Subject: Distribution board for workshops and flats

We fit out small workshops and blocks of flats, each on a three-wire, three-phase supply of 230 V, 60 Hz and 250 A. We need a wall-mounted panelboard with a three-pole main breaker and twenty two-pole branch breakers, for circuits of up to 32 A, shared over the phases as evenly as twenty allows. We expect to take 2,000 a year.

The boards hang in indoor service corridors at up to 40 °C. Keep within 600 mm wide, 1,050 mm high and 230 mm out from the wall. Two fitters lift it, so 35 kg at most. The door must lock, open at least 110° and shut with the handles in any position. Locked, it must keep fingers from live parts (IP20). We make our own inner cover and screw it on after wiring, so leave fixings for it.

The feeder comes from above in 120 mm² cable, with M8 lugs 25 mm across the palm, and a 50 mm² earth. Leave at least 150 mm above the main breaker to bend it. The supply can deliver 25 kA into a fault. The branches are to be 6 kA, curve C, to IEC 60898-1, and the whole board must stand a 4 kV impulse.

Our accessories fit 35 x 7.5 mm rail (IEC 60715) and 18 mm a pole, so the branches must too. A failed one must come out with a screwdriver, feeder off, its neighbours left in place.

We aim at 900 dollars a board ex works. The maker is a switchgear and sheet-metal works, and will make the breakers as well. It won't pay for dedicated press tools for the cabinet's large panels, and final assembly is by hand.

The designer's answer:

**What the supply asks for**

Normal load is 250 A in each phase and 32 A in each branch pole. The hard case is the 25 kA fault, whose first peak is about 2.1 × 25 = 52.5 kA. It pushes the conductors apart and has to be broken by the main breaker, which also backs up the 6 kA branches. A 4 kV impulse needs about 3 mm of air. With no neutral in the supply, every terminal bar can be an earth bar.

**Two columns with the bus between them**

Twenty two-pole breakers at 36 mm make one column of 720 mm. With a 165 mm main breaker and 150 mm of bending room that is 1,035 mm, which leaves 15 mm of the height limit for everything else. Two columns of ten take 360 mm, with the bus between them and the main breaker above. The box is then 525 mm wide, with about 89 mm beside each column for the load cables.

Wiring 40 poles separately from the bars would mean 40 hand-cut leads. Instead, 19 copper cross links each feed one pole on the left and one on the right, with one screw. Each dips to its own bar and passes 12 mm over the other two. Successive rows take successive phases, so every two-pole breaker gets two different ones. A link for the left bar, turned round, serves the right bar, so two shapes are enough for these.

With a twentieth, the phase pairs would carry 8, 6 and 6 branches, because each cross link feeds both columns alike. The lowest row but one therefore has two short flat links, left bar to left column and right bar to right column. That gives 7, 7 and 6, for one more screw and a third link shape.

**Straight bars for a 52 kA peak**

The main terminals are 35 mm apart: a 25 mm lug palm plus a wall. The bars keep that pitch. Each is 20 x 5 mm copper, so 250 / 100 = 2.5 A/mm². I set the breaker's terminal pads level with the tops of the 25 mm insulators. The bars then need no offset bend and are only sawn, drilled and tapped, which serves the cost aim.

At the fault peak the middle bar sees 2×10⁻⁷ × 0.87 × 52,500² / 0.035 = 13.7 kN/m. Over the 392 mm between insulators, wL²/12 gives about 550 MPa at the 7 mm end holes, and copper yields long before that. Three moulded SMC combs behind the bars cut the longest span to 108 mm, or about 41 MPa for a span held at its ends. The combs are screwed only to the middle bar and can shift with it. My estimate with that movement is 125 MPa, still to be tested. Half-hard copper yields at about 200 MPa but annealed copper below 125, so the bars' temper must be specified.

**A main breaker that doesn't depend on the hand**

Contacts closed at hand speed could weld on a fault. Two springs therefore join the handle to a toggle that snaps over centre. One crossbar carries all three copper arms and opens them by 18°, a gap of about 13 mm. The line conductor loops back under each arm, so fault current blows the arm open and drives the arc into six steel plates.

Overload is sensed by a bimetal on a nickel silver heater, and a short circuit by an armature. Either turns one trip bar. The base, cover and crossbar are compression-moulded BMC, a thermoset that doesn't melt beside an arc.

**Branch breakers in 36 mm**

Two separate poles would need four case halves. One shell with a middle wall and two covers needs three mouldings and is 35.8 mm wide. At 40,000 breakers a year, injection moulds and small stamping dies pay. The shell is flame-retardant PA6-GF30.

Each pole has a bimetal for overload and a five-turn coil whose plunger first unlatches the mechanism and then knocks the contact open. I estimate that it acts at about eight times 32 A, inside curve C.

A tie joins the two handles. On its 0.2 mm barbs alone it could come off; one handle would then no longer surely cut both phases, and someone might work on a live circuit. A 1.5 mm steel pin therefore runs through the tie and both handles.

Two sprung acetal clips hold each breaker on its rail. Both park in the open position, so one screwdriver frees it.

**Panels without press tools**

Back, sides, rims and lips are one 1.5 mm sheet, punched on a turret press and folded. End walls and door are laser cut and folded, so none needs its own press tool. The small hinge leaves are stamped. The coated sheet comes to about 1.7 m², or 20 kg. In 2 mm it would gain 6.6 kg and take the board past 35 kg.

The door closes with its lock-side edge against the rim and its other edges 1 to 3 mm short of it. Its hinge pins stand 13 mm ahead of the rim, which lets the door swing 133.5° before its edge meets the hinge leaves. Ledges at top and bottom have four 5 mm holes for the inner cover.

**Earth**

Each earth bar stands on two copper tubes, 10 mm outside and 6 mm inside. That gives 2 × 50 mm² of copper to bare spots on the box, and the steel studs inside only clamp. The feeder's earth goes into a screw lug with a 9.5 mm bore.

**Bought parts and order of assembly**

The lock, screws, nuts, clinch fasteners, dowel pins and tubular rivets are bought.

1. The box is welded and coated, and gets its gland plates and earth bars.
2. Main and branch breakers are built and calibrated on the bench.
3. Links and combs go on the bars. The branch breakers slide onto the link tips, and the rails go in from behind with the clips parked.
4. Frame, insulators, main breaker and bus are joined, then lifted into the box onto four M6 studs.
5. The door is hung and bonded.

**Check against the brief**

- Circuits: met, one main and twenty branches.
- Sharing over the phases: met. The phase pairs carry 7, 7 and 6 branches, as even as twenty allows.
- Size: met. 525 mm wide, 925 mm high over the gland screws, 208 mm from the wall to the lock knob.
- Mass: met by estimate, 31 kg without the inner cover.
- Door: met. It has a keyed lock and opens 133.5°. It shuts about 18 mm clear of the tallest handle. The widest gap round it is 3 mm, so a finger stays out.
- Inner cover: four fixings provided. The live bus is open behind the door until the cover is on, so the feeder must stay off until then.
- Bending room: met, 201 mm.
- Feeder: not yet sure. The 25 mm palm slides in from the breaker's end, with 0.3 mm to spare as drawn, which the tolerances of moulding and lug can use up. The terminal bay must be wider.
- Rail and pole pitch: met. The rail is 35 x 7.5 mm and the poles are 18 mm apart.
- 250 A at 40 °C: to be tested. I expect the main to trip at about 263 A in the shut box, which is a thin margin; if it trips sooner, the bimetals need compensating for the box's heat. One pole loaded alone trips only at about 345 A. The branches' 32 A in that heat is still to be worked out.
- 25 kA, 6 kA and curve C: to be tested, including the main's backing of the branches.
- 4 kV: to be tested. The bus has 8 mm of air between phases.
- Changing a branch: to be tried. The breaker must lift 5.5 mm off its rail, and the link has 5.3 mm of room in the terminal's mouth, so the link tips must flex 0.2 mm. If they bind, both the mouths and the clamps must open wider.
- Cost: not costed. The board must be priced against the 900 dollars before release. Straight bars, three link shapes, three-piece branch cases and panels without their own press tools serve it.

Weak spots, still open:

- The branch terminals are good for 2 N·m. At 3.5 N·m their plates yield, so these must be thicker.
- The door's edge yields at about 41 N if the door is forced against its open stop. It needs a stay that stops it sooner, past 110°; none is in the model yet.
- The branch arc chute is a bonded pile of steel plates and fibre strips. That is a lot of lay-up, forty times a board, and the first place to look for savings.

design.py (build123d, millimetres) builds the pieces and their assembly, and ends with product, the parts list, where each made piece names the folder of its shop programs. Its other words: bodies: what moves as one, the first standing still; joins: how the copies of a body hold; joints: a tree, each at 0 in the pose drawn; after: joints that move first; stops: copies that meet at the end of a range; loops: pins that close a linkage; followers: pushed along until they touch; springs: their two ends; order: each copy with the way it comes from, and how far; show: about six seconds of the product at work; stands: false if it is held, hung or bolted down; mounted: what a wall, door or bench holds; pushed: stays until it is moved on; yearly: how many are made in a year; spec: the ratings, loads, sizes and flows of such a product; tools: tool points with their payload; harnesses: wires and cables with their ends, holds and runs, cut to length. Part 1 of 4:

FILE: design.py
"""Three-phase wall panelboard, 230 V, 250 A: one three-pole main breaker and twenty two-pole branch breakers."""
from math import acos, asin, atan2, copysign, cos, degrees, radians, sin, tan

from build123d import *


VOLTS, HERTZ, MAIN_AMPS, BRANCH_AMPS = 230, 60, 250, 32
SIDES = (-1, 1)
QUARTERS = [(sx, sy) for sy in SIDES for sx in SIDES]

# ---- Box. On the wall, x runs across, y up from the box's underside and z out from its back.
BOX_W, BOX_H, BOX_D = 525, 915, 155
SHEET, BEND_R = 1.5, 1.5
FOLD = SHEET + BEND_R
LIFT = 5  # the heads of the gland plate screws stand under the box
RIM, LIP, LEDGE = 26, 19, 21
OPENING_X = BOX_W / 2 - RIM
BACK_TAB, RELIEF = 25, 2
TAB_X = OPENING_X - 2 * RELIEF
LEDGE_HOLE_X, LEDGE_HOLE_Y, LEDGE_HOLE_D = 131, 40, 5
ANCHOR_X, ANCHOR_Y, ANCHOR_RISE, ANCHOR_D = 226, 410, 10, 9
DIMPLE_D, DIMPLE_H = 20, 4
KEEPER_L, KEEPER_W, KEEPER_D = 110, 4, 8
GLAND_Z, GLAND_L, GLAND_W = 80, 510, 110
WINDOW_L, WINDOW_W, WINDOW_R = 460, 66, 5
GLAND_PITCH, GLAND_ROW, GLAND_END_X, GLAND_PILOT, GLAND_HOLE = 220, 45, 245, 3.2, 5
GLAND_SCREWS = [(k * GLAND_PITCH, s * GLAND_ROW) for s in SIDES for k in (-1, 0, 1)] + [(s * GLAND_END_X, 0) for s in SIDES]

# ---- Door, about its hinge line
HINGE_X, HINGE_Z, HINGE_PITCH = -250, 168, 373
DOOR_W, DOOR_H, DOOR_D = 515, 905, 23
DOOR_OPEN, DOOR_MOST = 115, 133.5
DOOR_HEEL = 3  # the edge at the hinges is this much shallower, so that it swings under the pins
DOOR_X0, DOOR_X1 = -DOOR_W / 2 - HINGE_X, DOOR_W / 2 - HINGE_X
DOOR_EDGE = BOX_D - HINGE_Z
DOOR_FACE = DOOR_EDGE + DOOR_D
DOOR_INSIDE = DOOR_FACE - SHEET
LEAF_T, LEAF_R, LEAF_H, LEAF_LAP, KNUCKLE_H, HINGE_PLAY = 2.5, 2, 35, 13, 11, 2  # the play takes the powder coat and the scatter of the welds
PIN_D, PIN_BORE, PIN_HEAD_D, PIN_HEAD_L, PIN_HEAD_R = 5, 5.3, 8, 12, 2
PIN_GROOVE_D, PIN_GROOVE_W = 4, 0.8  # for the DIN 6799 clip
CLEVIS_T, CLEVIS_R, CLEVIS_W, CLEVIS_EAR, CLEVIS_REACH = 2, 1.6, 17, 4.5, 5.5
CLEVIS_H = LEAF_H + HINGE_PLAY + 2 * CLEVIS_T
PIN_GROOVE = CLEVIS_H + 0.5
PIN_L = PIN_GROOVE + 2.8
STIFFENER_X, STIFFENER, STIFFENER_L = 44, 20, 860
STIFFENER_LAP = 15  # the flange that is spot welded to the door
CARD_X, CARD_Y, CARD_W, CARD_H, CARD_T = 240, 15, 105, 155, 0.3
LOCK_X, LOCK_D, LOCK_FLATS, LOCK_SQUARE = 212 - HINGE_X, 22, 20, 8
LOCK_L = DOOR_D + 2 * SHEET  # the cam turns a sheet's thickness behind the rim, for the coat and the scatter of the folds
CAM_L, CAM_W, CAM_T = 36, 18, 3
BOND_BOX_Y, BOND_BOX_Z, BOND_DOOR_X, BOND_DOOR_Y, RING_T = 670, 120, 12, 790, 0.8  # studs of the door's earth lead

# ---- Frame
UPRIGHT_X, UPRIGHT_Y, UPRIGHT_Z = 155, 437.5, 32
UPRIGHT_L, UPRIGHT_W, UPRIGHT_D = 815, 25, 16
STUD_PITCH, STUD_D, STUD_HOLE = 795, 6, 7
DECK = 76  # face of the four bridges
BRIDGE_L, BRIDGE_FLANGE = 284, 11
MAIN_BRIDGE_W, BUS_BRIDGE_W, FOOT_PITCH = 25, 32, 20
UPRIGHT_HOLE, FOOT_HOLE, INSULATOR_HOLE = 5.5, 6, 6.6
CLINCH_HOLES = {3: 4.2, 4: 5.4, 5: 6.4}  # by the nut's thread
RAIL_X, RAIL_L, RAIL_W, RAIL_TROUGH, RAIL_H, RAIL_T = 123.5, 424, 35, 27, 7.5, 1  # top-hat rail TH 35-7.5, IEC 60715
RAIL_R, RAIL_SLOT_L, RAIL_SLOT_W, RAIL_SLOT_PITCH, RAIL_SLOTS = 0.8, 15, 5.3, 25, 17

# ---- Bus: 2.5 A/mm2 in the bars and 1.6 in the links at full load; 8 mm of air between phases
BUS_Y, BUS_SPAN, PHASE_PITCH = 302, 392, 35
PHASES = (-PHASE_PITCH, 0, PHASE_PITCH)
INSULATOR_H, INSULATOR_D, INSULATOR_END_D = 25, 29, 22
INSERT_AF, INSERT_L, INSERT_NECK_D, INSERT_NECK_L, INSERT_THREAD = 10, 9, 8.6, 2, 6
BAR_W, BAR_T, BAR_TAIL, BAR_HEAD = 20, 5, 18, 10
BAR_Z = DECK + INSULATOR_H
BAR_BOLT_HOLE, BAR_SCREW_HOLE, LINK_THREAD, LINK_HOLE = 9, 7, 5, 5.3
POLE, ROWS = 18, 20
ROW_Y = [BUS_Y + ((ROWS - 1) / 2 - k) * POLE for k in range(ROWS)]
SPLIT_ROW = ROWS - 2  # here each column has a short link of its own, so that the phase pairs carry 7, 7 and 6 branches
LINK_W, LINK_T, LINK_TIP_W, LINK_RISE = 10, 2, 8, 12
LINK_END, LINK_NECK, LINK_KNEE, LINK_FOOT, LINK_RAMP = 92.5, 80, 65, 10, 6
BRACE_Y, BRACE_L, BRACE_T, BRACE_D, BRACE_THREAD, BRACE_HOLE = ROW_Y[3::6], 114, 12, 20, 4, 4.7

# ---- Earth bars
EARTH_X, EARTH_Y, EARTH_Z = 187, 582, 24
EARTH_L, EARTH_W, EARTH_T, EARTH_STUD_PITCH = 146, 10, 10, 133
WAY_Y = [-53 + 9.5 * k for k in range(10)]
WAY_D, WAY_THREAD, EARTH_THREAD, EARTH_HOLE = 4.5, 4, 5, 5.5
WAY_SCREW_Z, LUG_SCREW_Z = 13.74, 22.44  # as shipped, the screws are run down into their empty ways
LUG_Y, LUG_TANG, LUG_H, LUG_W, LUG_L, LUG_SCREW_X = 47, 4, 23, 18, 16, 19
LUG_BORE, LUG_BORE_Z, LUG_THREAD = 9.5, 9, 8
PILLAR_D, PILLAR_WALL = 10, 2

# ---- Main breaker: x across the poles, y toward the line end, z up from its back
MAIN_Y = 630
MAIN_W, MAIN_L, MAIN_H, MAIN_SPLIT, MAIN_FACE_L = 105, 165, 60, 38, 123
MAIN_FIX_X, MAIN_FIX_Y, TERMINAL_Y = 17.5, 63, 72
PAD_Z = INSULATOR_H  # the terminal pads lie level with the insulators' tops
PLATEAU_Z, PANEL_Z, SURROUND_Z = 61, 65.5, 67  # the three steps of its face
PLATEAU, PANEL, SURROUND = (-51, 51, -50, 52), (-50, 50, -21, 22), (-12, 12, -20.5, 21.5)
LABEL_FIELD, LABEL_D = (-48, -37, -38, -28), 0.3
BARRIER_W, BARRIER_D, FIX_HOLE, SCREW_WELL, COVER_HOLE = 4, 7, 5.2, 8, 3.6
SOCKETS, SOCKET_D = [(MAIN_FIX_X, 71), (PHASE_PITCH, 58)], 2.5
LEAD_GROOVE, LEAD_GROOVE_D = (2, 7), 1.5  # down each flank of the base, for the leads of accessories
CORNER_X, CORNER_Y, CORNER_BOSS = 48.5, 58, 8.3
CORNER_SCREWS = [(sx * CORNER_X, sy * CORNER_Y) for sx in SIDES for sy in SIDES]
DEEP_SCREWS = [(s * MAIN_FIX_X, 46) for s in SIDES]
CORNER_SEAT, DEEP_SEAT, PILOT_D, PILOT_L = 57.5, 50, 2.4, 14
CORNER_SEAT_Y = (54.9, 61.8)  # the seat opens into the terminal bay
BUTTON_X, BUTTON_Y, BUTTON_L, BUTTON_W, BUTTON_D, BUTTON_COLLAR, BUTTON_TRAVEL = 42, -14, 8, 4, 5, 1.5, 3.9
KNOB_W, KNOB_T, KNOB_R, KNOB_DRAFT = 12.5, 10, 56, 2
LUG_BAY_W, LUG_BAY_Y = 25.6, 62  # takes the 25 mm palm of a 120 mm2 M8 lug
DRAFT = 0.6
# Its inside, as (y, z)
BACK_SHEET, MAIN_FLOOR, MAIN_ROOF, CHAMBER_W = 0.5, 5, 57.5, 24
MECH_BAY_W, MECH_BAY_Y, MECH_ROOF = 36, -40, 58.8
ARC_WALL, ARC_SLOT_W, ARC_SILL, STOP_WALL = (21.8, 24.5), 8, 12.5, (9, 14)
BAFFLE, BAFFLE_SLOT_W, BAFFLE_CROWN, BAFFLE_PLAY = (29, 34.5), 6.8, 48.6, 0.3
STRAP_W, STRAP_T, LINE_STRAP_W, LINE_STRAP_T, PAD_HOLE, STRAP_THREAD, FRAME_THREAD = 18, 4, 20, 3, 8.4, 4, 3
TRAP_AF, TRAP_D = 13.4, 7
COVER_END, ARC_VENT_PITCH, ARC_VENT_W, ARC_VENT_Z = 7.5, 5.5, 3.8, (27, 52)
LINE_RISER, LOAD_RISER, LINE_LOOP, LOAD_TOE, RUNNER_END, RUNNER_Z = 59, -51.5, 30.5, -27, 50, 20
HEATER_W, HEATER_SPAN, LINE_NECK_SPAN = 14, (-58.5, -45), (53, 64.5)
STRAP_SCREW_Y, LINE_SCREW_X, FRAME_SCREW_Y, BACK_SEAT = 41, 5, (2.5, 15), 3  # the live heads lie between the two earthed bridges, 7 mm clear of them
LINE_SCREWS, LOAD_SCREWS = [(s * LINE_SCREW_X, STRAP_SCREW_Y) for s in SIDES], [(0, -STRAP_SCREW_Y)]
CONTACT_Y, TIP_L, TIP_W, TIP_T = 40, 8, 6, 2
ARM_T, ARM_TAIL, ARM_BELLY, ARM_ROCK, ARM_BLOW, ARM_PIN_SEAT = 6, -20, 13.7, 4, 8, 2.98
HORN_Y, HORN_L, HORN_TOP, PIGTAIL_X = -13.5, 5, 33.5, 5  # two pigtails are welded to the flanks of this horn over the crossbar, where they flex least
CROSSBAR_D, CARRIER_W, CARRIER_TOP, CARRIER_DROP, CARRIER_HEEL, CARRIER_TOE, CARRIER_BOSS = 13, 12, 3.5, 12.5, 10, 30, 24
CROSSBAR, HIP, LEVER, CRADLE, TRIP_BAR = Vector(-11.5, 21), Vector(0, 45), Vector(0, 25.5), Vector(17, 36), Vector(-35, MAIN_SPLIT)
UPPER_LINK_L, LOWER_LINK_L, LINK_EYE, UPPER_LEAN, LOWER_LEAN = 14, 14, 7, 17, 16  # shut, the toggle stands 1 degree past straight
MAIN_LEAN, OFF_LEAN, SNAP, TRIPPED_LEAN = 18.5, 17.5, 8, 3  # the toggle snaps shut at SNAP; pressed past OFF as far as MAIN_LEAN, the handle takes the cradle 0.7 mm under the latches
MAIN_THROW = MAIN_LEAN + OFF_LEAN
LEVER_W, LEVER_TOP_W, KICKER_R, KICK, CRADLE_PIN_L, TOGGLE_PIN_L = 12, 9, 23, 25, 35, 30
MECH_T, MECH_GAP, MECH_PIN, MECH_BORE, MECH_SEAT = 1.5, 0.2, 3, 3.1, 2.97  # pins, ramps and latch faces are greased
TIGHT = 0.04  # a side, where a tab is pressed into plastic or fibre; a barb, a cover or a wall keeps it there
STUD_L, STUD_HEAD_D, STUD_HEAD_T, SET_HEAD_D = 2 * MECH_T + MECH_GAP, 5, 0.5, 4.2
MAIN_SPRING_X, UPPER_LINK_X, LOWER_LINK_X, LEVER_X, FRAME_X = 4.7, 9.6, 11.3, 13.7, 15.4  # the springs' axes, then inner faces
HEAD_X = LOWER_LINK_X + MECH_T + MECH_GAP / 2  # under the heads of the toggle's pins
LINK_STUD_L = HEAD_X - MECH_GAP
HIP_JOURNAL, HIP_JOURNAL_L, HIP_BORE, HIP_EYE = 4.5, LOWER_LINK_X - UPPER_LINK_X, 4.6, 9
SPRING_PIN_R, KNOB_SEAT, SADDLE_L = 30.5, 36.5, 11
SHIELD_R, SHIELD_T, SHIELD_W, SHIELD_L, SHIELD_PLAY, CAP_W, CAP_L = 38, 2, 20, 38, 0.2, 33, 20
SHUTTER_T, SHUTTER_L, SHUTTER_WINDOW, SHUTTER_RIB_W, SHUTTER_RIB_T, SHUTTER_RIB_Z = 1, 48.5, 22.4, 12, 1.6, 50.5
SHUTTER_R = SHIELD_R + SHIELD_PLAY + SHUTTER_T
CRADLE_TRIP, TRIP_TURN, TRIP_BAR_D, TRIP_PAD = 13, 12, 6, 2.5
TRIP_SCREW_Z, TRIP_THREAD, TRIP_SCREW_L, TRIP_COLLAR_H, TRIP_GAP = 52, 3, 6, 1.1, 0.4
PORT_D, PORT_NICHE_W, PORT_NICHE_D = 2.5, 12, 3
FINGER_W, FINGER_SPAN, FINGER_DRAFT = 9.8, (-10.5, -4.5), 1
LATCH_X, LATCH_Z, LATCH_BITE, CRADLE_TAIL, WEB_H = 9.6, 46.5, 0.7, -36.2, 3
ARM_SPRING_Y, ARM_SPRING_Z, ARM_SPRING_L = -16.5, 10.5, 10.5
ARMATURE_Y, ARMATURE_L, MAIN_BIMETAL_T, MAIN_BIMETAL_Z = -5.5, 28, 1, MAIN_FLOOR + 2 * STRAP_T
RETURN_SPRING_X, RETURN_SPRING_Y, RETURN_SPRING_Z, RETURN_LEDGE = -48.4, 8, 20, 32
MAGNET_T, MAGNET_W, MAGNET_Z, MAGNET_H, MAGNET_TOP = 3, 23, 5.5, 11.5, 28
GRID_Y, GRID_L, GRID_W, GRID_T, GRID_Z, GRID_PITCH, GRIDS, GRID_TAB, CHEEK_T, CHEEK_TOP = 44, 18, 21, 1.5, 25, 3.8, 6, 10, 1, 50

# ---- Branch breaker: x from line to load end, y out from the rail's face, z across its two poles
UNIT_L, UNIT_W, UNIT_BACK, SHOULDER, NOSE_L, NOSE = 85, 35.8, 5.5, 44, 45, 64  # modular device, DIN 43880
RECESS = 35.3  # foot for the TH 35 rail
CLAMP_X, CLAMP_HOLE_D, CLAMP_THREAD = 35, 6.5, 5
TOGGLE, DRUM_R, TOGGLE_OFF, TOGGLE_THROW = Vector(8, 58.5), 7.5, 42, 80
STALK_T, STALK_W, STALK_L, TIE_R, BARB = 3.6, 11, 15, 12, 0.2
TIE_PIN_R, TIE_PIN_L, TIE_PIN_SEAT = 13.5, 34, 1.48  # the pin is cut from the wire links' wire
CLIP_NOSE, CLIP_END, CLIP_Y, CLIP_T, CLIP_TRAVEL = 16.2, 48, -0.8, 3, 2
WINDOW_X, MARKER_X, MARKER_PITCH = -5.5, (25, 27.5), 4
SEAM, SEAM_D = (-2, -1.5), 0.3  # across the face, between the label field and the toggles
# Its inside
SHELL_WALL, MID_WALL, RIB, COVER_T, INNER_W = 1.4, 2.6, 1.1, 1.2, 15
SHELL_Z = UNIT_W / 2 - COVER_T
POCKET = SHELL_Z - MID_WALL / 2
RIVETS, RIVET_D, RIVET_HEAD = [(-38.5, 3), (38.5, 3), (-19, 60.5), (19.2, 54)], 2.5, 0.5
BOSS_R, BOSS_REACH = 2.8, [(2, 1), (2, 1), (1, 2), (1, 1)]  # radii below and above each rivet
VENT_Y, VENT_H = RIVETS[0][1] + BOSS_R, 2.6
CLIP_SPRING_X, CLIP_STOP_X, CLIP_STOP_L, CLIP_RESERVE, CLIP_WEDGE = 20.5, 32, 3, 0.6, 15
PARK_L, PARK_H, CLIP_TIP, CLIP_SHOULDER, CLIP_GRIP_W, INNER_CLIP_END = 1.4, 0.6, 0.9, 41.5, 11, 50
STRIP_T, PLATE_W, PLATE_END, PLATE_SLOT, EAR_X0, EAR_X1 = 1.2, 10, 40.8, 1.5, 27.4, 29.2
LINK_Y = BAR_Z + BAR_T - DECK - RAIL_H  # underside of a link's tip
PLATE_Y = LINK_Y + LINK_T + STRIP_T / 2
CAGE, CAGE_H, CAGE_L, CAGE_T, CAGE_OPEN_Y = 15, 8.8, 9.5, 2, 17.2  # the floor meets the plate 0.35 mm before the cage meets the screw's head
WELL_X, WELL_END, WELL_SILL, WELL_ROOF = 30, 40, CAGE_OPEN_Y - CAGE_T - 0.2, SHOULDER - SHELL_WALL  # its walls guide the cage and take the screw's torque
ROOM_END, MOUTH_W, BUTTRESS_X, BUTTRESS_TOP = UNIT_L / 2 - SHELL_WALL, 9.2, 27.3, 31
COIL_X0, COIL_X1, COIL_D, COIL_BORE, COIL_GAP, COIL_TURNS, COIL_WIRE = -18.9, -3.3, 12.4, 7.6, 0.3, 5, (2.8, 2.2)
COIL_Y = PLATE_Y + (STRIP_T + COIL_D) / 2  # its first turn is welded onto the line plate
PLUNGER_D, PLUNGER_L, PLUNGER_LEAD_IN, PLUNGER_SEAT, PLUNGER_GRIP = 5, 20, 0.2, 4.98, 3
SLEEVE_D, SLEEVE_TAPER, SLEEVE_WALL, SLEEVE_FLANGE_D, STRIKER_PLAY = 7, 0.4, 0.8, 8.6, 0.15
HAMMER_AT, HAMMER_W, HAMMER_T = Vector(-1, 1), 4, 2  # the striker's pin spans the trip lever and the moving contact
PLUNGER_TRAVEL, FREE_RUN, TOE_LEAD = 4, 0.8, 1.8  # the pin runs free to the trip lever's toe, which lets go 1.2 further on, and then drives the moving contact 4 mm open
SLEEVE_X = SHELL_WALL - WELL_X + STRIKER_PLAY
SLEEVE_L = COIL_X1 - PLUNGER_TRAVEL - SLEEVE_X
CHUTE_X, CHUTE_Y, CHUTE_L, CHUTE_PLATES, CHUTE_PITCH, CHUTE_T = -26, 4.8, 20, 9, 1.95, 0.65
CHUTE_PLATE = [(0, -INNER_W / 2), (CHUTE_L, -INNER_W / 2), (CHUTE_L, -4), (CHUTE_L - 10, 0, 0.6), (CHUTE_L, 4), (CHUTE_L, INNER_W / 2), (0, INNER_W / 2)]
CHUTE_H, CHUTE_PLAY, SPACER_X, SPACER_W = CHUTE_PLATES * CHUTE_PITCH, 0.15, (0, 14), 2
BIMETAL_X, BIMETAL_Y, BIMETAL_L, BIMETAL_W, BIMETAL_T, BIMETAL_NOTCH = 20.6, 5.5, 28, 11, 0.5, 21
HEATER_X, HEATER_Y, POST_TOP, RUNNER_CREST = 25.5, 3.5, 9.5, (9.5, 15.5)
ADJUSTER_Y, ADJUSTER_THREAD, ADJUSTER_L, ADJUSTER_HOLE_D, COLLAR_H = 8.3, 2, 6, 3, 0.9
POST_LEAN = 3  # degrees: the bimetal's post is formed to lean toward the calibration screw, which stands it upright
PIVOT, CRANK_R, CRANK_OFF, JAW_R, JAW_ON, ESCAPE_L, ESCAPE_WAY, RESET_PLAY = Vector(7, 37), 5.5, 222, 9, 56, 3.2, -140, 0.4
LATCH_PIN, SPRING_PEG, PEG_D, SPRING_Z = Vector(-2, 8.8), Vector(-1.5, 6.5), 2, 5.7
OPENING_POST, HANDLE_POST, POST_D = Vector(-18, 48.5), Vector(-14, 60), 2.6
SPINDLE_D, SPINDLE_BORE, SPINDLE_SLOT, SPINDLE_SEAT, SOCKET_DEPTH, COUPLER_SEAT, TRUNNION_D, TRUNNION_L = 2, 2.2, 2.6, 2.1, 0.6, 1.98, 3, 1.3
WIRE_D, WIRE_BORE, WIRE_Z, WIRE_BEND_R, DRUM_RELIEF = 1.5, 1.7, -6.6, 2.7, 3.3
CARRIER_Z, CARRIER_T, LAND_H, HUB_D = -1.3, 2.5, 2.4, 4
BLADE_T, BLADE_EYE, BLADE_FACE, BLADE_BACK, BLADE_END, BLADE_TAIL = 2, 8.4, -1.6, 2.9, -19.5, (0, 11.8, -3, -0.5)
PRESSER_X, PRESSER_L = 10, 8  # the contact spring, on the moving contact's tail
WIPE = 9  # degrees: 2.4 mm at the tip, of which the play of the linkage takes 1
FLAG_R, FLAG_W, FLAG_STOP = 27.2, 2.4, (14, 18)
POINT_Y, POINT_T, POINT_W, POINT_CROWN = 21.5, 2.2, 3.5, 8
YOKE_W, YOKE_TOP, YOKE_STEP, YOKE_HEEL, YOKE_CLEAR, POST_WEB_H = 14, 39.8, 25.8, 26.5, STRIP_T / 2 + 0.2, 10
YOKE_X0, YOKE_X1 = COIL_X0 - COIL_GAP - STRIP_T / 2, COIL_X1 + STRIP_T / 2
LATCH_Z0, LATCH_T, LATCH_HOLD, LATCH_LIP, LATCH_TURN, LATCH_RESERVE = 1.3, 2.5, 0.5, 1.2, 9, 3  # the nose lets go at 4.5 degrees, and the wire link pushes it on to 7.5
TOE_X, TOE_Y, TOE_W = BLADE_FACE - TOE_LEAD, -7.6, 3
PADDLE, PADDLE_H = (14.7, 16.1, -8.6, -6.8), 5  # 0.6 from the cold bimetal, of which the carrier's swing over dead centre takes 0.5
WIRE_LEG = LATCH_Z0 + LATCH_T - WIRE_Z
COUPLER_L = POLE + 2 * (LATCH_Z0 + LATCH_T)
EAR_Z = POCKET / 2 + SOCKET_DEPTH - 0.1


# ---- Sketch helpers
def polar(r, angle):
    return Vector(r * cos(radians(angle)), r * sin(radians(angle)))


def heading(v):
    return degrees(atan2(v.Y, v.X))


def turned(v, angle):
    return Vector(v).rotate(Axis.Z, angle)


def elbow(a, ra, b, rb, side):
    """The joint of two links, ra long from a and rb long from b, left (1) or right (-1) of the line from a to b."""
    d = (b - a).length
    return a + polar(ra, heading(b - a) + side * degrees(acos((ra * ra + d * d - rb * rb) / (2 * ra * d))))


def cam_edge(first, last, before, after):
    """The ends of a straight edge that lies left of a pin of the main mechanism, as the pin goes from first to last."""
    along = heading(last - first)
    return [tuple(p + turned((more, MECH_PIN / 2), along))[:2] for p, more in ((first, -before), (last, after))]


def outline(points, plane=Plane.XY):
    """A sketch inside these corners; a third number is a corner's radius."""
    if sum(a[0] * b[1] - a[1] * b[0] for a, b in zip(points, points[1:] + points[:1])) < 0:
        points = points[::-1]
    corners, edges, ends = [Vector(*p[:2]) for p in points], [], []
    for k, (p, given) in enumerate(zip(corners, points)):
        if len(given) < 3:
            ends.append((p, p))
            continue
        u, v = (corners[k - 1] - p).normalized(), (corners[(k + 1) % len(corners)] - p).normalized()
        r, half = given[2], acos(u.dot(v)) / 2
        ends.append((p + u * (r / tan(half)), p + v * (r / tan(half))))
        edges.append(Edge.make_three_point_arc(ends[-1][0], p + (u + v).normalized() * (r / sin(half) - r), ends[-1][1]))
    edges += [Edge.make_line(a[1], b[0]) for a, b in zip(ends, ends[1:] + ends[:1]) if (a[1] - b[0]).length > 1e-6]
    face = Face(Wire(edges))
    return plane * (face if face.normal_at().Z > 0 else -face)


def oblong(x0, x1, y0, y1, plane=Plane.XY, r=0):
    return outline([(*p, r) if r else p for p in ((x0, y0), (x1, y0), (x1, y1), (x0, y1))], plane)


def disc(x, y, d, plane=Plane.XY):
    return plane * Face(Wire.make_circle(d / 2, Plane((x, y, 0))))


def folded(path, t, r, plane=Plane.XY):
    """The section of a sheet t thick whose middle follows the path, with inside radius r at each bend."""
    points = [Vector(*p) for p in path]
    ways = [heading(b - a) for a, b in zip(points, points[1:])]
    sides = {1: [], -1: []}
    for p, before, after in zip(points, ways[:1] + ways, ways + ways[-1:]):
        bend = (after - before + 180) % 360 - 180
        for side, corners in sides.items():
            q = p + polar(t / 2 / cos(radians(bend / 2)), before + bend / 2 + side * 90)
            corners.append((q.X, q.Y, r if bend * side > 0 else r + t) if abs(bend) > 1e-6 else (q.X, q.Y))
    return outline(sides[-1] + sides[1][::-1], plane)


def both_sides(half):
    """A path or outline from its right half."""
    return [(-p[0], *p[1:]) for p in half[::-1]] + list(half)


def level(z):
    return Plane.XY.offset(z)


def side_at(x):
    return Plane.YZ.offset(x)


def drafted(sketch, amount, angle=DRAFT):
    """A sketch extruded so that its walls lean in by the draft angle."""
    plane = Plane(sketch)
    way = plane.z_dir * (1 if amount > 0 else -1)
    solid = Solid.extrude(sketch, plane.z_dir * amount)
    return solid.draft([f for f in solid.faces() if abs(f.normal_at().dot(way)) < 0.5], Plane(plane.origin, z_dir=way), angle)


ON_BASE = (Align.CENTER, Align.CENTER, Align.MIN)
CUT = Mode.SUBTRACT

# ---- The linkages, worked out
KNEE, KNEE_OFF = (HIP + polar(UPPER_LINK_L, s * UPPER_LEAN - 90) for s in (1, -1))
ARM_PIN = KNEE + polar(LOWER_LINK_L, LOWER_LEAN - 90)
ARM_PIN_OFF = elbow(CROSSBAR, (ARM_PIN - CROSSBAR).length, KNEE_OFF, LOWER_LINK_L, -1)
MAIN_OPENING = heading(ARM_PIN_OFF - CROSSBAR) - heading(ARM_PIN - CROSSBAR)
SPRING_PIN, SPRING_PIN_MIDWAY, SPRING_PIN_OFF = (LEVER + polar(SPRING_PIN_R, 90 + lean) for lean in (-MAIN_LEAN, TRIPPED_LEAN, OFF_LEAN))
MAIN_SPRING_L = (SPRING_PIN - KNEE).length + MECH_PIN  # inside its hooks
KICKER = LEVER + turned(((LEVER_W + MECH_PIN) / 2, KICKER_R), -MAIN_LEAN)  # this pin stops the handle and the toggle at ON, and the tripped cradle
HIP_TRIPPED = CRADLE + turned(HIP - CRADLE, -CRADLE_TRIP)
TRIPPED_FOLD = heading(KNEE - HIP) - heading(elbow(HIP_TRIPPED, UPPER_LINK_L, ARM_PIN_OFF, LOWER_LINK_L, -1) - HIP_TRIPPED) - CRADLE_TRIP
POLE_FACE = [(TRIP_BAR.X + ARMATURE_Y / cos(radians(TRIP_TURN)) + (z - TRIP_BAR.Y) * tan(radians(TRIP_TURN)), z) for z in (MAGNET_Z, MAGNET_TOP)]  # the armature lands flat on it
TRIP_SCREW_Y = TRIP_BAR.X + FINGER_SPAN[0] + (TRIP_SCREW_Z - TRIP_BAR.Y - TRIP_PAD) * tan(radians(FINGER_DRAFT)) - TRIP_GAP - TRIP_SCREW_L
KNOB_FLANK = KNOB_T / 2 - (SHUTTER_R - KNOB_SEAT) * tan(radians(KNOB_DRAFT))
SHUTTER_LEAN = MAIN_LEAN - degrees(asin(SHUTTER_WINDOW / 2 / SHUTTER_R) - asin(KNOB_FLANK / SHUTTER_R))  # as far as the knob takes the shutter, either way
CRANK = TOGGLE + polar(CRANK_R, CRANK_OFF)
JAW = polar(JAW_R, JAW_ON)  # the link's seat in the closed carrier; the crank then stands 15 degrees past dead centre, and holds the handle with 3 N
JAW_RESET = JAW - polar(RESET_PLAY, ESCAPE_WAY)  # at OFF the carrier lies on its stop, and the link is drawn clear of the trip lever's nose
WIRE_L = (PIVOT + JAW - TOGGLE - polar(CRANK_R, CRANK_OFF + TOGGLE_THROW)).length
JAW_OFF = elbow(PIVOT, JAW_RESET.length, CRANK, WIRE_L, -1)
SWING = heading(JAW_OFF - PIVOT) - heading(JAW_RESET)
FLAG_ON = degrees(acos((WINDOW_X - PIVOT.X) / FLAG_R))
POINT_X = PIVOT.X + BLADE_FACE - POINT_T
PEG_OFF = PIVOT + turned(SPRING_PEG, SWING)
OPENING_SPRING_L = (PEG_OFF - OPENING_POST).length - (POST_D + PEG_D) / 2
HANDLE_SPRING_L = (CRANK - HANDLE_POST).length - (POST_D + WIRE_D) / 2

# ---- Middle lines of the folded pieces
MID = SHEET / 2
BODY_PATH = both_sides([(BOX_W / 2 - MID, MID), (BOX_W / 2 - MID, BOX_D - MID), (OPENING_X + MID, BOX_D - MID), (OPENING_X + MID, BOX_D - LIP)])
BACK_PATH = both_sides([(BOX_H / 2 - SHEET - MID, MID), (BOX_H / 2 - SHEET - MID, BACK_TAB)])
END_PATH = [(MID, FOLD), (MID, BOX_D - MID), (RIM - MID, BOX_D - MID), (RIM - MID, BOX_D - LIP + MID), (RIM + LEDGE, BOX_D - LIP + MID)]
DOOR_ACROSS = [(DOOR_X0 + MID, DOOR_EDGE + DOOR_HEEL), (DOOR_X0 + MID, DOOR_FACE - MID), (DOOR_X1 - MID, DOOR_FACE - MID), (DOOR_X1 - MID, DOOR_EDGE)]
DOOR_ALONG = both_sides([(DOOR_H / 2 - MID, DOOR_FACE - MID), (DOOR_H / 2 - MID, DOOR_EDGE + 1)])
STIFFENER_PATH = [(-STIFFENER_LAP, -MID), (-MID, -MID), (-MID, MID - STIFFENER), (-STIFFENER, MID - STIFFENER)]
CURL_R = (PIN_BORE + LEAF_T) / 2
LEAF_X = -OPENING_X - HINGE_X + LEAF_T / 2
LEAF_PATH = [(LEAF_X, DOOR_EDGE - LEAF_LAP), (LEAF_X, CURL_R), (0, CURL_R)]
CLEVIS_PATH = both_sides([((CLEVIS_H - CLEVIS_T) / 2, DOOR_INSIDE - CLEVIS_T / 2), ((CLEVIS_H - CLEVIS_T) / 2, -CLEVIS_REACH)])
UPRIGHT_PATH = both_sides([(UPRIGHT_W / 2 - MID, -MID), (UPRIGHT_W / 2 - MID, -UPRIGHT_D)])
BRIDGE_PATH = both_sides([(BRIDGE_L / 2 - MID, -MID), (BRIDGE_L / 2 - MID, UPRIGHT_Z - DECK + MID), (UPRIGHT_X + UPRIGHT_W / 2 - 1, UPRIGHT_Z - DECK + MID)])
RAIL_PATH = both_sides([((RAIL_TROUGH - RAIL_T) / 2, RAIL_T / 2), ((RAIL_TROUGH - RAIL_T) / 2, RAIL_H - RAIL_T / 2), (RAIL_W / 2, RAIL_H - RAIL_T / 2)])
FRAME_PATH = both_sides([(FRAME_X + MECH_T / 2, MAIN_FLOOR + MECH_T / 2), (FRAME_X + MECH_T / 2, 51)])
LEVER_PATH = both_sides([(LEVER_X + MECH_T / 2, KNOB_SEAT - MECH_T / 2), (LEVER_X + MECH_T / 2, -4)])
CRADLE_PATH = both_sides([(LOWER_LINK_X + MECH_T / 2, CRADLE_TAIL + MECH_T / 2), (LOWER_LINK_X + MECH_T / 2, CRADLE.X + LINK_EYE)])
MAGNET_BACK = LOAD_RISER - STRAP_T / 2 - MAGNET_T
MAGNET_PATH = both_sides([((MAGNET_W - MAGNET_T) / 2, y) for y in (MAGNET_BACK + MAGNET_T / 2, TRIP_BAR.X)])
CAGE_SIDE, CAGE_ROOF, CAGE_LAP = (CAGE - CAGE_T) / 2, CAGE_H + CAGE_T / 2, CAGE_H + 1.5 * CAGE_T + 0.05
CAGE_PATH = [(4.4, CAGE_ROOF), (-CAGE_SIDE, CAGE_ROOF), (-CAGE_SIDE, -CAGE_T / 2), (CAGE_SIDE, -CAGE_T / 2), (CAGE_SIDE, CAGE_LAP), (-5, CAGE_LAP)]
RUNNER_Y = CHUTE_Y - STRIP_T / 2
LOAD_PLATE_PATH = [(PLATE_END, PLATE_Y), (HEATER_X, PLATE_Y), (HEATER_X, HEATER_Y), (BIMETAL_X - STRIP_T / 2, HEATER_Y), (BIMETAL_X - STRIP_T / 2, POST_TOP), RUNNER_CREST,
                   (CHUTE_X + CHUTE_L + 1, RUNNER_Y), (CHUTE_X, RUNNER_Y)]
YOKE_PATH = [(YOKE_X0, YOKE_HEEL), (YOKE_X0, YOKE_TOP), (YOKE_X1, YOKE_TOP), (YOKE_X1, YOKE_STEP), (POINT_X - STRIP_T / 2, YOKE_STEP), (POINT_X - STRIP_T / 2, 17), (-2.5, 18.5)]


def link_path(foot):
    """A cross link dips to its own bar, at x = foot, and bridges the other two."""
    low, high = LINK_T / 2, LINK_T / 2 + LINK_RISE
    ends = both_sides([(LINK_KNEE, high), (LINK_KNEE + LINK_RISE, low), (LINK_END, low)])
    return ends[:3] + [(foot + x, z) for x, z in both_sides([(LINK_FOOT, low), (LINK_FOOT + LINK_RAMP, high)])] + ends[3:]


def strap_path(toe, riser, t):
    low, high = MAIN_FLOOR + t / 2, PAD_Z - t / 2
    return [(toe, low), (riser, low), (riser, high), (copysign(MAIN_L / 2 - 1, riser), high)]


def flange_path(width):
    return both_sides([(width / 2 - MID, -MID), (width / 2 - MID, -BRIDGE_FLANGE)])


# ---- Enclosure
def make_box_body():
    """Back, sides, rims and return lips in one sheet; tabs on the back carry the end walls."""
    with BuildPart() as body:
        extrude(folded(BODY_PATH, SHEET, BEND_R, Plane.XZ), BOX_H / 2, both=True)
        for s in SIDES:
            extrude(oblong(-TAB_X - RELIEF, TAB_X + RELIEF, s * (BOX_H / 2 - 2 * FOLD), s * BOX_H / 2), SHEET, mode=CUT)
        extrude(folded(BACK_PATH, SHEET, BEND_R, Plane.YZ), TAB_X, both=True)
        with Locations((0, ANCHOR_RISE)), GridLocations(2 * ANCHOR_X, 2 * ANCHOR_Y, 2, 2):  # dimples hold the back off the wall
            with Locations((0, 0, -DIMPLE_H)):
                Cone(DIMPLE_D / 2, DIMPLE_D / 2 + DIMPLE_H, DIMPLE_H, align=ON_BASE)
            with Locations((0, 0, SHEET - DIMPLE_H)):
                Cone(DIMPLE_D / 2, DIMPLE_D / 2 + DIMPLE_H, DIMPLE_H, align=ON_BASE, mode=CUT)
            Hole(ANCHOR_D / 2, 2 * DIMPLE_H)
        with Locations((0, UPRIGHT_Y - BOX_H / 2, SHEET)), GridLocations(2 * UPRIGHT_X, STUD_PITCH, 2, 2):
            Hole(STUD_D / 2, SHEET)
        with Locations((0, EARTH_Y - BOX_H / 2, SHEET)), GridLocations(2 * EARTH_X, EARTH_STUD_PITCH, 2, 2):
            Hole(EARTH_THREAD / 2, SHEET)
        extrude(oblong(OPENING_X, OPENING_X + KEEPER_W, -KEEPER_L / 2, KEEPER_L / 2, level(BOX_D)), -KEEPER_D, mode=CUT)  # the lock's cam turns in here
        extrude(disc(BOND_BOX_Y - BOX_H / 2, BOND_BOX_Z, EARTH_THREAD, side_at(-BOX_W / 2)), SHEET, mode=CUT)
    return body.part


def make_end_wall():
    """Top or bottom, with its cable window, its rim and the ledge for an inner cover."""
    with BuildPart() as wall:
        extrude(folded(END_PATH, SHEET, BEND_R, Plane.YZ), OPENING_X - 0.3, both=True)
        extrude(oblong(SHEET - BOX_W / 2, BOX_W / 2 - SHEET, FOLD, BOX_D - FOLD, Plane.XZ), -SHEET)
        for s in SIDES:  # slots for the body's lips
            extrude(oblong(s * (OPENING_X - 0.3), s * (OPENING_X + RELIEF), BOX_D - LIP - 0.5, BOX_D, Plane.XZ), -SHEET, mode=CUT)
        extrude(oblong(-WINDOW_L / 2, WINDOW_L / 2, GLAND_Z - WINDOW_W / 2, GLAND_Z + WINDOW_W / 2, Plane.XZ, WINDOW_R), -SHEET, mode=CUT)
        extrude([disc(x, GLAND_Z + z, GLAND_PILOT, Plane.XZ) for x, z in GLAND_SCREWS], -SHEET, mode=CUT)
        with Locations((0, LEDGE_HOLE_Y)), GridLocations(2 * LEDGE_HOLE_X, 0, 2, 1):
            Hole(LEDGE_HOLE_D / 2)
    return wall.part


def make_gland_plate():
    """Left blank: the electrician cuts the conduit entries."""
    with BuildPart() as plate:
        with BuildSketch():
            RectangleRounded(GLAND_L, GLAND_W, 3)
            with Locations(*GLAND_SCREWS):
                Circle(GLAND_HOLE / 2, mode=CUT)
        extrude(amount=SHEET)
    return plate.part


def lock_hole(plane, play=0.0):
    """The double-D section of a 22 mm quarter-turn lock."""
    with BuildSketch(plane) as hole:
        Circle((LOCK_D + play) / 2)
        Rectangle(LOCK_FLATS + play, 2 * LOCK_D, mode=Mode.INTERSECT)
    return hole.sketch


def make_door():
    with BuildPart() as door:
        extrude(folded(DOOR_ACROSS, SHEET, BEND_R, Plane.XZ), DOOR_H / 2 - FOLD - 0.5, both=True)
        extrude(folded(DOOR_ALONG, SHEET, BEND_R, side_at(DOOR_X0 + FOLD + 0.5)), DOOR_W - 2 * FOLD - 1)
        for x, edge in ((DOOR_X0, DOOR_EDGE + DOOR_HEEL), (DOOR_X1 - SHEET, DOOR_EDGE)):  # the long edges run on into the corners
            extrude(oblong(x, x + SHEET, edge, DOOR_FACE - FOLD - 0.5, Plane.XZ), DOOR_H / 2 - SHEET - 0.3, both=True)
        extrude(outline([(DOOR_X0, DOOR_EDGE + DOOR_HEEL), (DOOR_X0, DOOR_EDGE), (10, DOOR_EDGE)], Plane.XZ), DOOR_H, both=True, mode=CUT)
        extrude(lock_hole(Plane((LOCK_X, 0, DOOR_INSIDE)), 0.3), SHEET, mode=CUT)
        extrude(disc(BOND_DOOR_X, BOND_DOOR_Y - BOX_H / 2, EARTH_THREAD, level(DOOR_INSIDE)), SHEET, mode=CUT)
    return door.part


def make_door_stiffener():
    with BuildPart() as channel:
        extrude(folded(STIFFENER_PATH, SHEET, BEND_R, Plane.XZ), STIFFENER_L / 2, both=True)
    return channel.part


def make_box_leaf():
    """Welded to the lip; it reaches round the door's edge, and two curled knuckles take the pin."""
    with BuildPart() as leaf:
        with BuildSketch(Plane.XZ):
            Circle(CURL_R + LEAF_T / 2)
            Circle(PIN_BORE / 2, mode=CUT)
            Rectangle(LEAF_X, LEAF_X, align=(Align.MIN, Align.MIN), mode=CUT)
        extrude(amount=LEAF_H / 2, both=True)
        extrude(folded(LEAF_PATH, LEAF_T, LEAF_R, Plane.XZ), LEAF_H / 2, both=True)
        extrude(oblong(-LEAF_X, 2 * LEAF_X, KNUCKLE_H - LEAF_H / 2, LEAF_H / 2 - KNUCKLE_H), CURL_R + LEAF_T, both=True, mode=CUT)
    return leaf.part


def make_door_leaf():
    """A clevis with a wide back, welded inside the door."""
    heel = CLEVIS_W - CLEVIS_EAR
    with BuildPart() as leaf:
        extrude(folded(CLEVIS_PATH, CLEVIS_T, CLEVIS_R, side_at(-CLEVIS_EAR)), CLEVIS_W)
        extrude([disc(0, 0, PIN_BORE, Plane.XZ), outline([(CLEVIS_EAR / 2, -CLEVIS_REACH), (heel, -CLEVIS_REACH), (heel, PIN_BORE / 2)], Plane.XZ)], CLEVIS_H, dir=(0, 1, 0), both=True, mode=CUT)
    return leaf.part


def make_hinge_pin():
    r, head, top = PIN_D / 2, PIN_HEAD_D / 2, PIN_L
    with BuildPart() as pin:
        revolve(outline([(0, -PIN_HEAD_L), (head, -PIN_HEAD_L, PIN_HEAD_R), (head, 0), (r, 0), (r, PIN_GROOVE), (PIN_GROOVE_D / 2, PIN_GROOVE),
                         (PIN_GROOVE_D / 2, PIN_GROOVE + PIN_GROOVE_W), (r, PIN_GROOVE + PIN_GROOVE_W), (r, top - 0.5), (r - 0.5, top), (0, top)], Plane.XZ), Axis.Z)
    return pin.part


def make_directory_card():
    with BuildPart() as card:
        Box(CARD_W, CARD_H, CARD_T, align=ON_BASE)
    return card.part


def make_lock_housing():
    with BuildPart() as housing:
        Cone(14, 12.5, 4, align=ON_BASE)
        extrude(lock_hole(Plane.XY), 0.2 - LOCK_L)
        Hole(6.1)
    return housing.part


def make_lock_knob():
    with BuildPart() as knob:
        extrude(disc(0, 0, 22, level(4)), 5)
        extrude(outline(both_sides([(11, 9), (19, 14, 3), (19, 26, 5)]), Plane.YZ), 3, both=True)
        extrude(oblong(-0.8, 0.8, -3.5, 3.5, level(26)), -4, mode=CUT)  # the keyway
        extrude(disc(0, 0, 12, level(4)), -4 - LOCK_L)
        with BuildSketch(level(-LOCK_L)):
            RectangleRounded(LOCK_SQUARE, LOCK_SQUARE, 1)
        extrude(amount=0.2 - CAM_T)
        extrude(disc(0, 0, 5, level(-LOCK_L - CAM_T)), 11, mode=CUT)
    return knob.part

def make_lock_cam():
    with BuildPart() as cam:
        with BuildSketch():
            with Locations((0, (CAM_L - CAM_W / 2) / 2)):
                SlotOverall(CAM_L + CAM_W / 2, CAM_W, rotation=90)
            RectangleRounded(LOCK_SQUARE + 0.2, LOCK_SQUARE + 0.2, 0.8, mode=CUT)
        extrude(amount=CAM_T)
    return cam.part


# ---- Frame and bus
MAIN_BRIDGE_Y = [MAIN_Y - MAIN_FIX_Y, MAIN_Y + MAIN_FIX_Y]
BUS_BRIDGE_Y = [BUS_Y - BUS_SPAN / 2, BUS_Y + BUS_SPAN / 2]
FOOT_SCREW_Y = MAIN_BRIDGE_Y + [y + s * FOOT_PITCH / 2 for y in BUS_BRIDGE_Y for s in SIDES]


def make_upright():
    with BuildPart() as upright:
        extrude(folded(UPRIGHT_PATH, SHEET, BEND_R, Plane.XZ), UPRIGHT_L / 2, both=True)
        with GridLocations(0, STUD_PITCH, 1, 2):
            Hole(STUD_HOLE / 2)
        with Locations(*[(0, y - UPRIGHT_Y) for y in FOOT_SCREW_Y]):
            Hole(UPRIGHT_HOLE / 2)
    return upright.part


def bridge(width, feet, holes):
    """A flanged cross member that stands on the uprights on two legs."""
    flange_x = BRIDGE_L / 2 - FOLD - RELIEF
    with BuildPart() as member:
        extrude(folded(BRIDGE_PATH, SHEET, BEND_R, Plane.XZ), width / 2, both=True)
        for s in SIDES:
            extrude(oblong(-flange_x - SHEET, flange_x + SHEET, s * (width / 2 - FOLD - 1), s * width), -SHEET, mode=CUT)
        extrude(folded(flange_path(width), SHEET, BEND_R, Plane.YZ), flange_x, both=True)
        extrude([disc(x, 0, d) for x, d in holes], -SHEET, mode=CUT)
        with Locations(*[(s * UPRIGHT_X, y) for s in SIDES for y in feet]):
            Hole(FOOT_HOLE / 2)
    return member.part


def make_breaker_bridge():
    return bridge(MAIN_BRIDGE_W, [0], [(s * MAIN_FIX_X, CLINCH_HOLES[4]) for s in SIDES])


def make_bus_bridge():
    return bridge(BUS_BRIDGE_W, [-FOOT_PITCH / 2, FOOT_PITCH / 2], [(x, INSULATOR_HOLE) for x in PHASES] + [(s * RAIL_X, CLINCH_HOLES[5]) for s in SIDES])


def make_din_rail():
    with BuildPart() as rail:
        extrude(folded(RAIL_PATH, RAIL_T, RAIL_R, Plane.XZ), RAIL_L / 2, both=True)
        with BuildSketch(), GridLocations(0, RAIL_SLOT_PITCH, 1, RAIL_SLOTS):
            SlotOverall(RAIL_SLOT_L, RAIL_SLOT_W, rotation=90)
        extrude(amount=RAIL_T, mode=CUT)
    return rail.part


def hexagon(af, plane=Plane.XY):
    return outline([tuple(polar(af / 2 / cos(radians(30)), 60 * k))[:2] for k in range(6)], plane)


def insert_groove(z):
    """The section of the groove that anchors an insert against the screw's pull."""
    return oblong(INSERT_NECK_D / 2, 0.7 * INSERT_AF, z + (INSERT_L - INSERT_NECK_L) / 2, z + (INSERT_L + INSERT_NECK_L) / 2, Plane.XZ)


def make_insulator():
    """A barrel of glass-filled polyester, pressed round two inserts that stand 7 mm apart."""
    end, belly = INSULATOR_END_D / 2, INSULATOR_D / 2
    with BuildPart() as insulator:
        revolve(outline([(0, 0), (end, 0, 1), (end + 0.5, 5), (belly - 0.3, 7, 1.5), (belly, INSULATOR_H / 2), (belly - 0.3, INSULATOR_H - 7, 1.5),
                         (end + 0.5, INSULATOR_H - 5), (end, INSULATOR_H, 1), (0, INSULATOR_H)], Plane.XZ), Axis.Z)
        for z in (0, INSULATOR_H - INSERT_L):
            extrude(hexagon(INSERT_AF, level(z)), INSERT_L, mode=CUT)
            revolve(insert_groove(z), Axis.Z)
    return insulator.part


def make_insulator_insert():
    with BuildPart() as insert:
        extrude(hexagon(INSERT_AF), INSERT_L)
        revolve(insert_groove(0), Axis.Z, mode=CUT)
        Hole(INSERT_THREAD / 2)
    return insert.part


def busbar(phase):
    """Tapped M5 at every third row, and L3 at the split row too; its upper end lies on the main breaker's M8 pad."""
    terminal = MAIN_Y - TERMINAL_Y - BUS_Y
    with BuildPart() as bar:
        extrude(oblong(-BAR_W / 2, BAR_W / 2, -BUS_SPAN / 2 - BAR_TAIL, terminal + BAR_HEAD), BAR_T)
        with Locations((0, terminal)):
            Hole(BAR_BOLT_HOLE / 2)
        with GridLocations(0, BUS_SPAN, 1, 2):
            Hole(BAR_SCREW_HOLE / 2)
        with Locations(*[(0, y - BUS_Y) for y in ROW_Y[phase::3] + ([ROW_Y[SPLIT_ROW]] if phase == 2 else [])]):
            Hole(LINK_THREAD / 2)
    return bar.part


def make_busbar_l1():
    return busbar(0)


def make_busbar_l2():
    plain_bar = busbar(1)
    with BuildPart() as bar:
        add(plain_bar)
        with Locations(*[(0, y - BUS_Y) for y in BRACE_Y]):
            Hole(BRACE_THREAD / 2)
    return bar.part


def make_busbar_l3():
    return busbar(2)


def make_bus_brace():  # behind every sixth cross link
    """A comb that ties the three bars together. At the 52.5 kA peak of a 25 kA fault it takes 2.2 kN, the bars bend with 125 MPa at most, and an insulator takes 0.3 kN."""
    with BuildPart() as brace:
        add(drafted(oblong(-BRACE_L / 2, BRACE_L / 2, -BRACE_T / 2, BRACE_T / 2, level(-BRACE_D), 2), BRACE_D + BAR_T - 0.5))
        add([drafted(oblong(x - BAR_W / 2 - 0.2, x + BAR_W / 2 + 0.2, -BRACE_T, BRACE_T, level(BAR_T)), -BAR_T) for x in PHASES], mode=CUT)
        add(drafted(disc(0, 0, BRACE_HOLE), -BRACE_D), mode=CUT)
    return brace.part


def cross_link(foot):
    with BuildPart() as link:
        extrude(folded(link_path(foot), LINK_T, LINK_T, Plane.XZ), LINK_W / 2, both=True)
        for sx in SIDES:  # the tips are narrowed to enter the cage clamps
            for sy in SIDES:
                extrude(outline([(sx * x, sy * y) for x, y in ((LINK_NECK - 1, LINK_W / 2), (LINK_NECK, LINK_TIP_W / 2), (LINK_END, LINK_TIP_W / 2), (LINK_END, LINK_W / 2))]), LINK_T, mode=CUT)
        with Locations((foot, 0)):
            Hole(LINK_HOLE / 2)
    return link.part


def make_outer_link():
    return cross_link(-PHASE_PITCH)


def make_centre_link():
    return cross_link(0)


def make_short_link():
    """From the right bar to the right column; turned round, it serves the left. It crosses no other bar, so it is flat."""
    half = [(LINK_W / 2, PHASE_PITCH - LINK_FOOT), (LINK_W / 2, LINK_NECK - 1), (LINK_TIP_W / 2, LINK_NECK), (LINK_TIP_W / 2, LINK_END)]
    with BuildPart() as link:
        extrude(outline([(x, y) for y, x in both_sides(half)]), LINK_T)
        with Locations((PHASE_PITCH, 0)):
            Hole(LINK_HOLE / 2)
    return link.part


def make_earth_bar():
    with BuildPart() as bar:
        Box(EARTH_W, EARTH_L, EARTH_T, align=ON_BASE)
        extrude([disc(y, WAY_D / 2 + 1, WAY_D, Plane.YZ) for y in WAY_Y], EARTH_W, both=True, mode=CUT)
        extrude([disc(0, y, WAY_THREAD, level(WAY_D / 2 + 1)) for y in WAY_Y], EARTH_T, mode=CUT)
        with GridLocations(0, EARTH_STUD_PITCH, 1, 2):
            Hole(EARTH_HOLE / 2)
        with Locations((0, LUG_Y)):
            Hole(EARTH_THREAD / 2)
    return bar.part


def make_earth_pillar():
    """50 mm2 of copper from the earth bar to a bare spot of the box; the stud only clamps it."""
    return tube(PILLAR_D, PILLAR_D - 2 * PILLAR_WALL, EARTH_Z - SHEET)


def make_earth_lug():
    """A screw lug for the feeder's earth conductor, up to 50 mm2."""
    near, far = LUG_SCREW_X - LUG_L / 2, LUG_SCREW_X + LUG_L / 2
    with BuildPart() as lug:
        extrude(outline([(-7, 0), (far, 0), (far, LUG_H, 1), (near, LUG_H, 1), (near, LUG_TANG), (-7, LUG_TANG)], Plane.XZ), LUG_W / 2, both=True)
        extrude(disc(0, LUG_BORE_Z, LUG_BORE, side_at(near)), LUG_L, mode=CUT)
        extrude(disc(LUG_SCREW_X, 0, LUG_THREAD, level(LUG_BORE_Z)), LUG_H, mode=CUT)
        Hole(EARTH_HOLE / 2)
    return lug.part


# ---- Main breaker: moulded case, toggle mechanism, thermal and magnetic trip
STRAP_SCREWS = [(x + u, y) for u, y in LINE_SCREWS + LOAD_SCREWS for x in PHASES]
FRAME_SCREWS = [(0, y) for y in FRAME_SCREW_Y]
TERMINALS = [(x, s) for s in SIDES for x in PHASES]


def barrier_slots(plane):
    """Grooves for phase barriers in the ends of the dividing walls."""
    return [oblong(sx * MAIN_FIX_X - BARRIER_W / 2, sx * MAIN_FIX_X + BARRIER_W / 2, sy * (MAIN_L / 2 - BARRIER_D), sy * (MAIN_L / 2 + 2), plane) for sx, sy in QUARTERS]


def main_footprint():
    return oblong(-MAIN_W / 2, MAIN_W / 2, -MAIN_L / 2, MAIN_L / 2, level(MAIN_SPLIT), 1.5)


def mechanism_bay(plane):
    """The middle chamber is wider round the mechanism; its walls shut in the frame's pins."""
    return oblong(-MECH_BAY_W / 2, MECH_BAY_W / 2, MECH_BAY_Y, ARC_WALL[0], plane)


def arc_vents():
    inside = Plane.XZ.offset(COVER_END + 1 - MAIN_FACE_L / 2)
    return [oblong(x + k * ARC_VENT_PITCH - ARC_VENT_W / 2, x + k * ARC_VENT_PITCH + ARC_VENT_W / 2, *ARC_VENT_Z, inside, 1) for x in PHASES for k in (-1, 0, 1)]


def setting_ports():
    """A key reaches each pole's setting screw through the cover's load end; the ports are stopped with sealing varnish afterward."""
    return [disc(x, TRIP_SCREW_Z, PORT_D, Plane.XZ.offset(MAIN_FACE_L / 2 - COVER_END + PORT_NICHE_D - 1)) for x in PHASES]


def button_section(plane, play=0.0):
    """The trip button's oblong head."""
    with BuildSketch(plane) as section:
        SlotOverall(BUTTON_L + 2 * play, BUTTON_W + 2 * play)
    return section.sketch.face()


def about_lever(r):
    """The round on which the handle's shield and its shutter run."""
    return Solid.make_cylinder(r, 2 * PHASE_PITCH, Plane((-PHASE_PITCH, LEVER.X, LEVER.Y), x_dir=(0, 1, 0), z_dir=(1, 0, 0)))
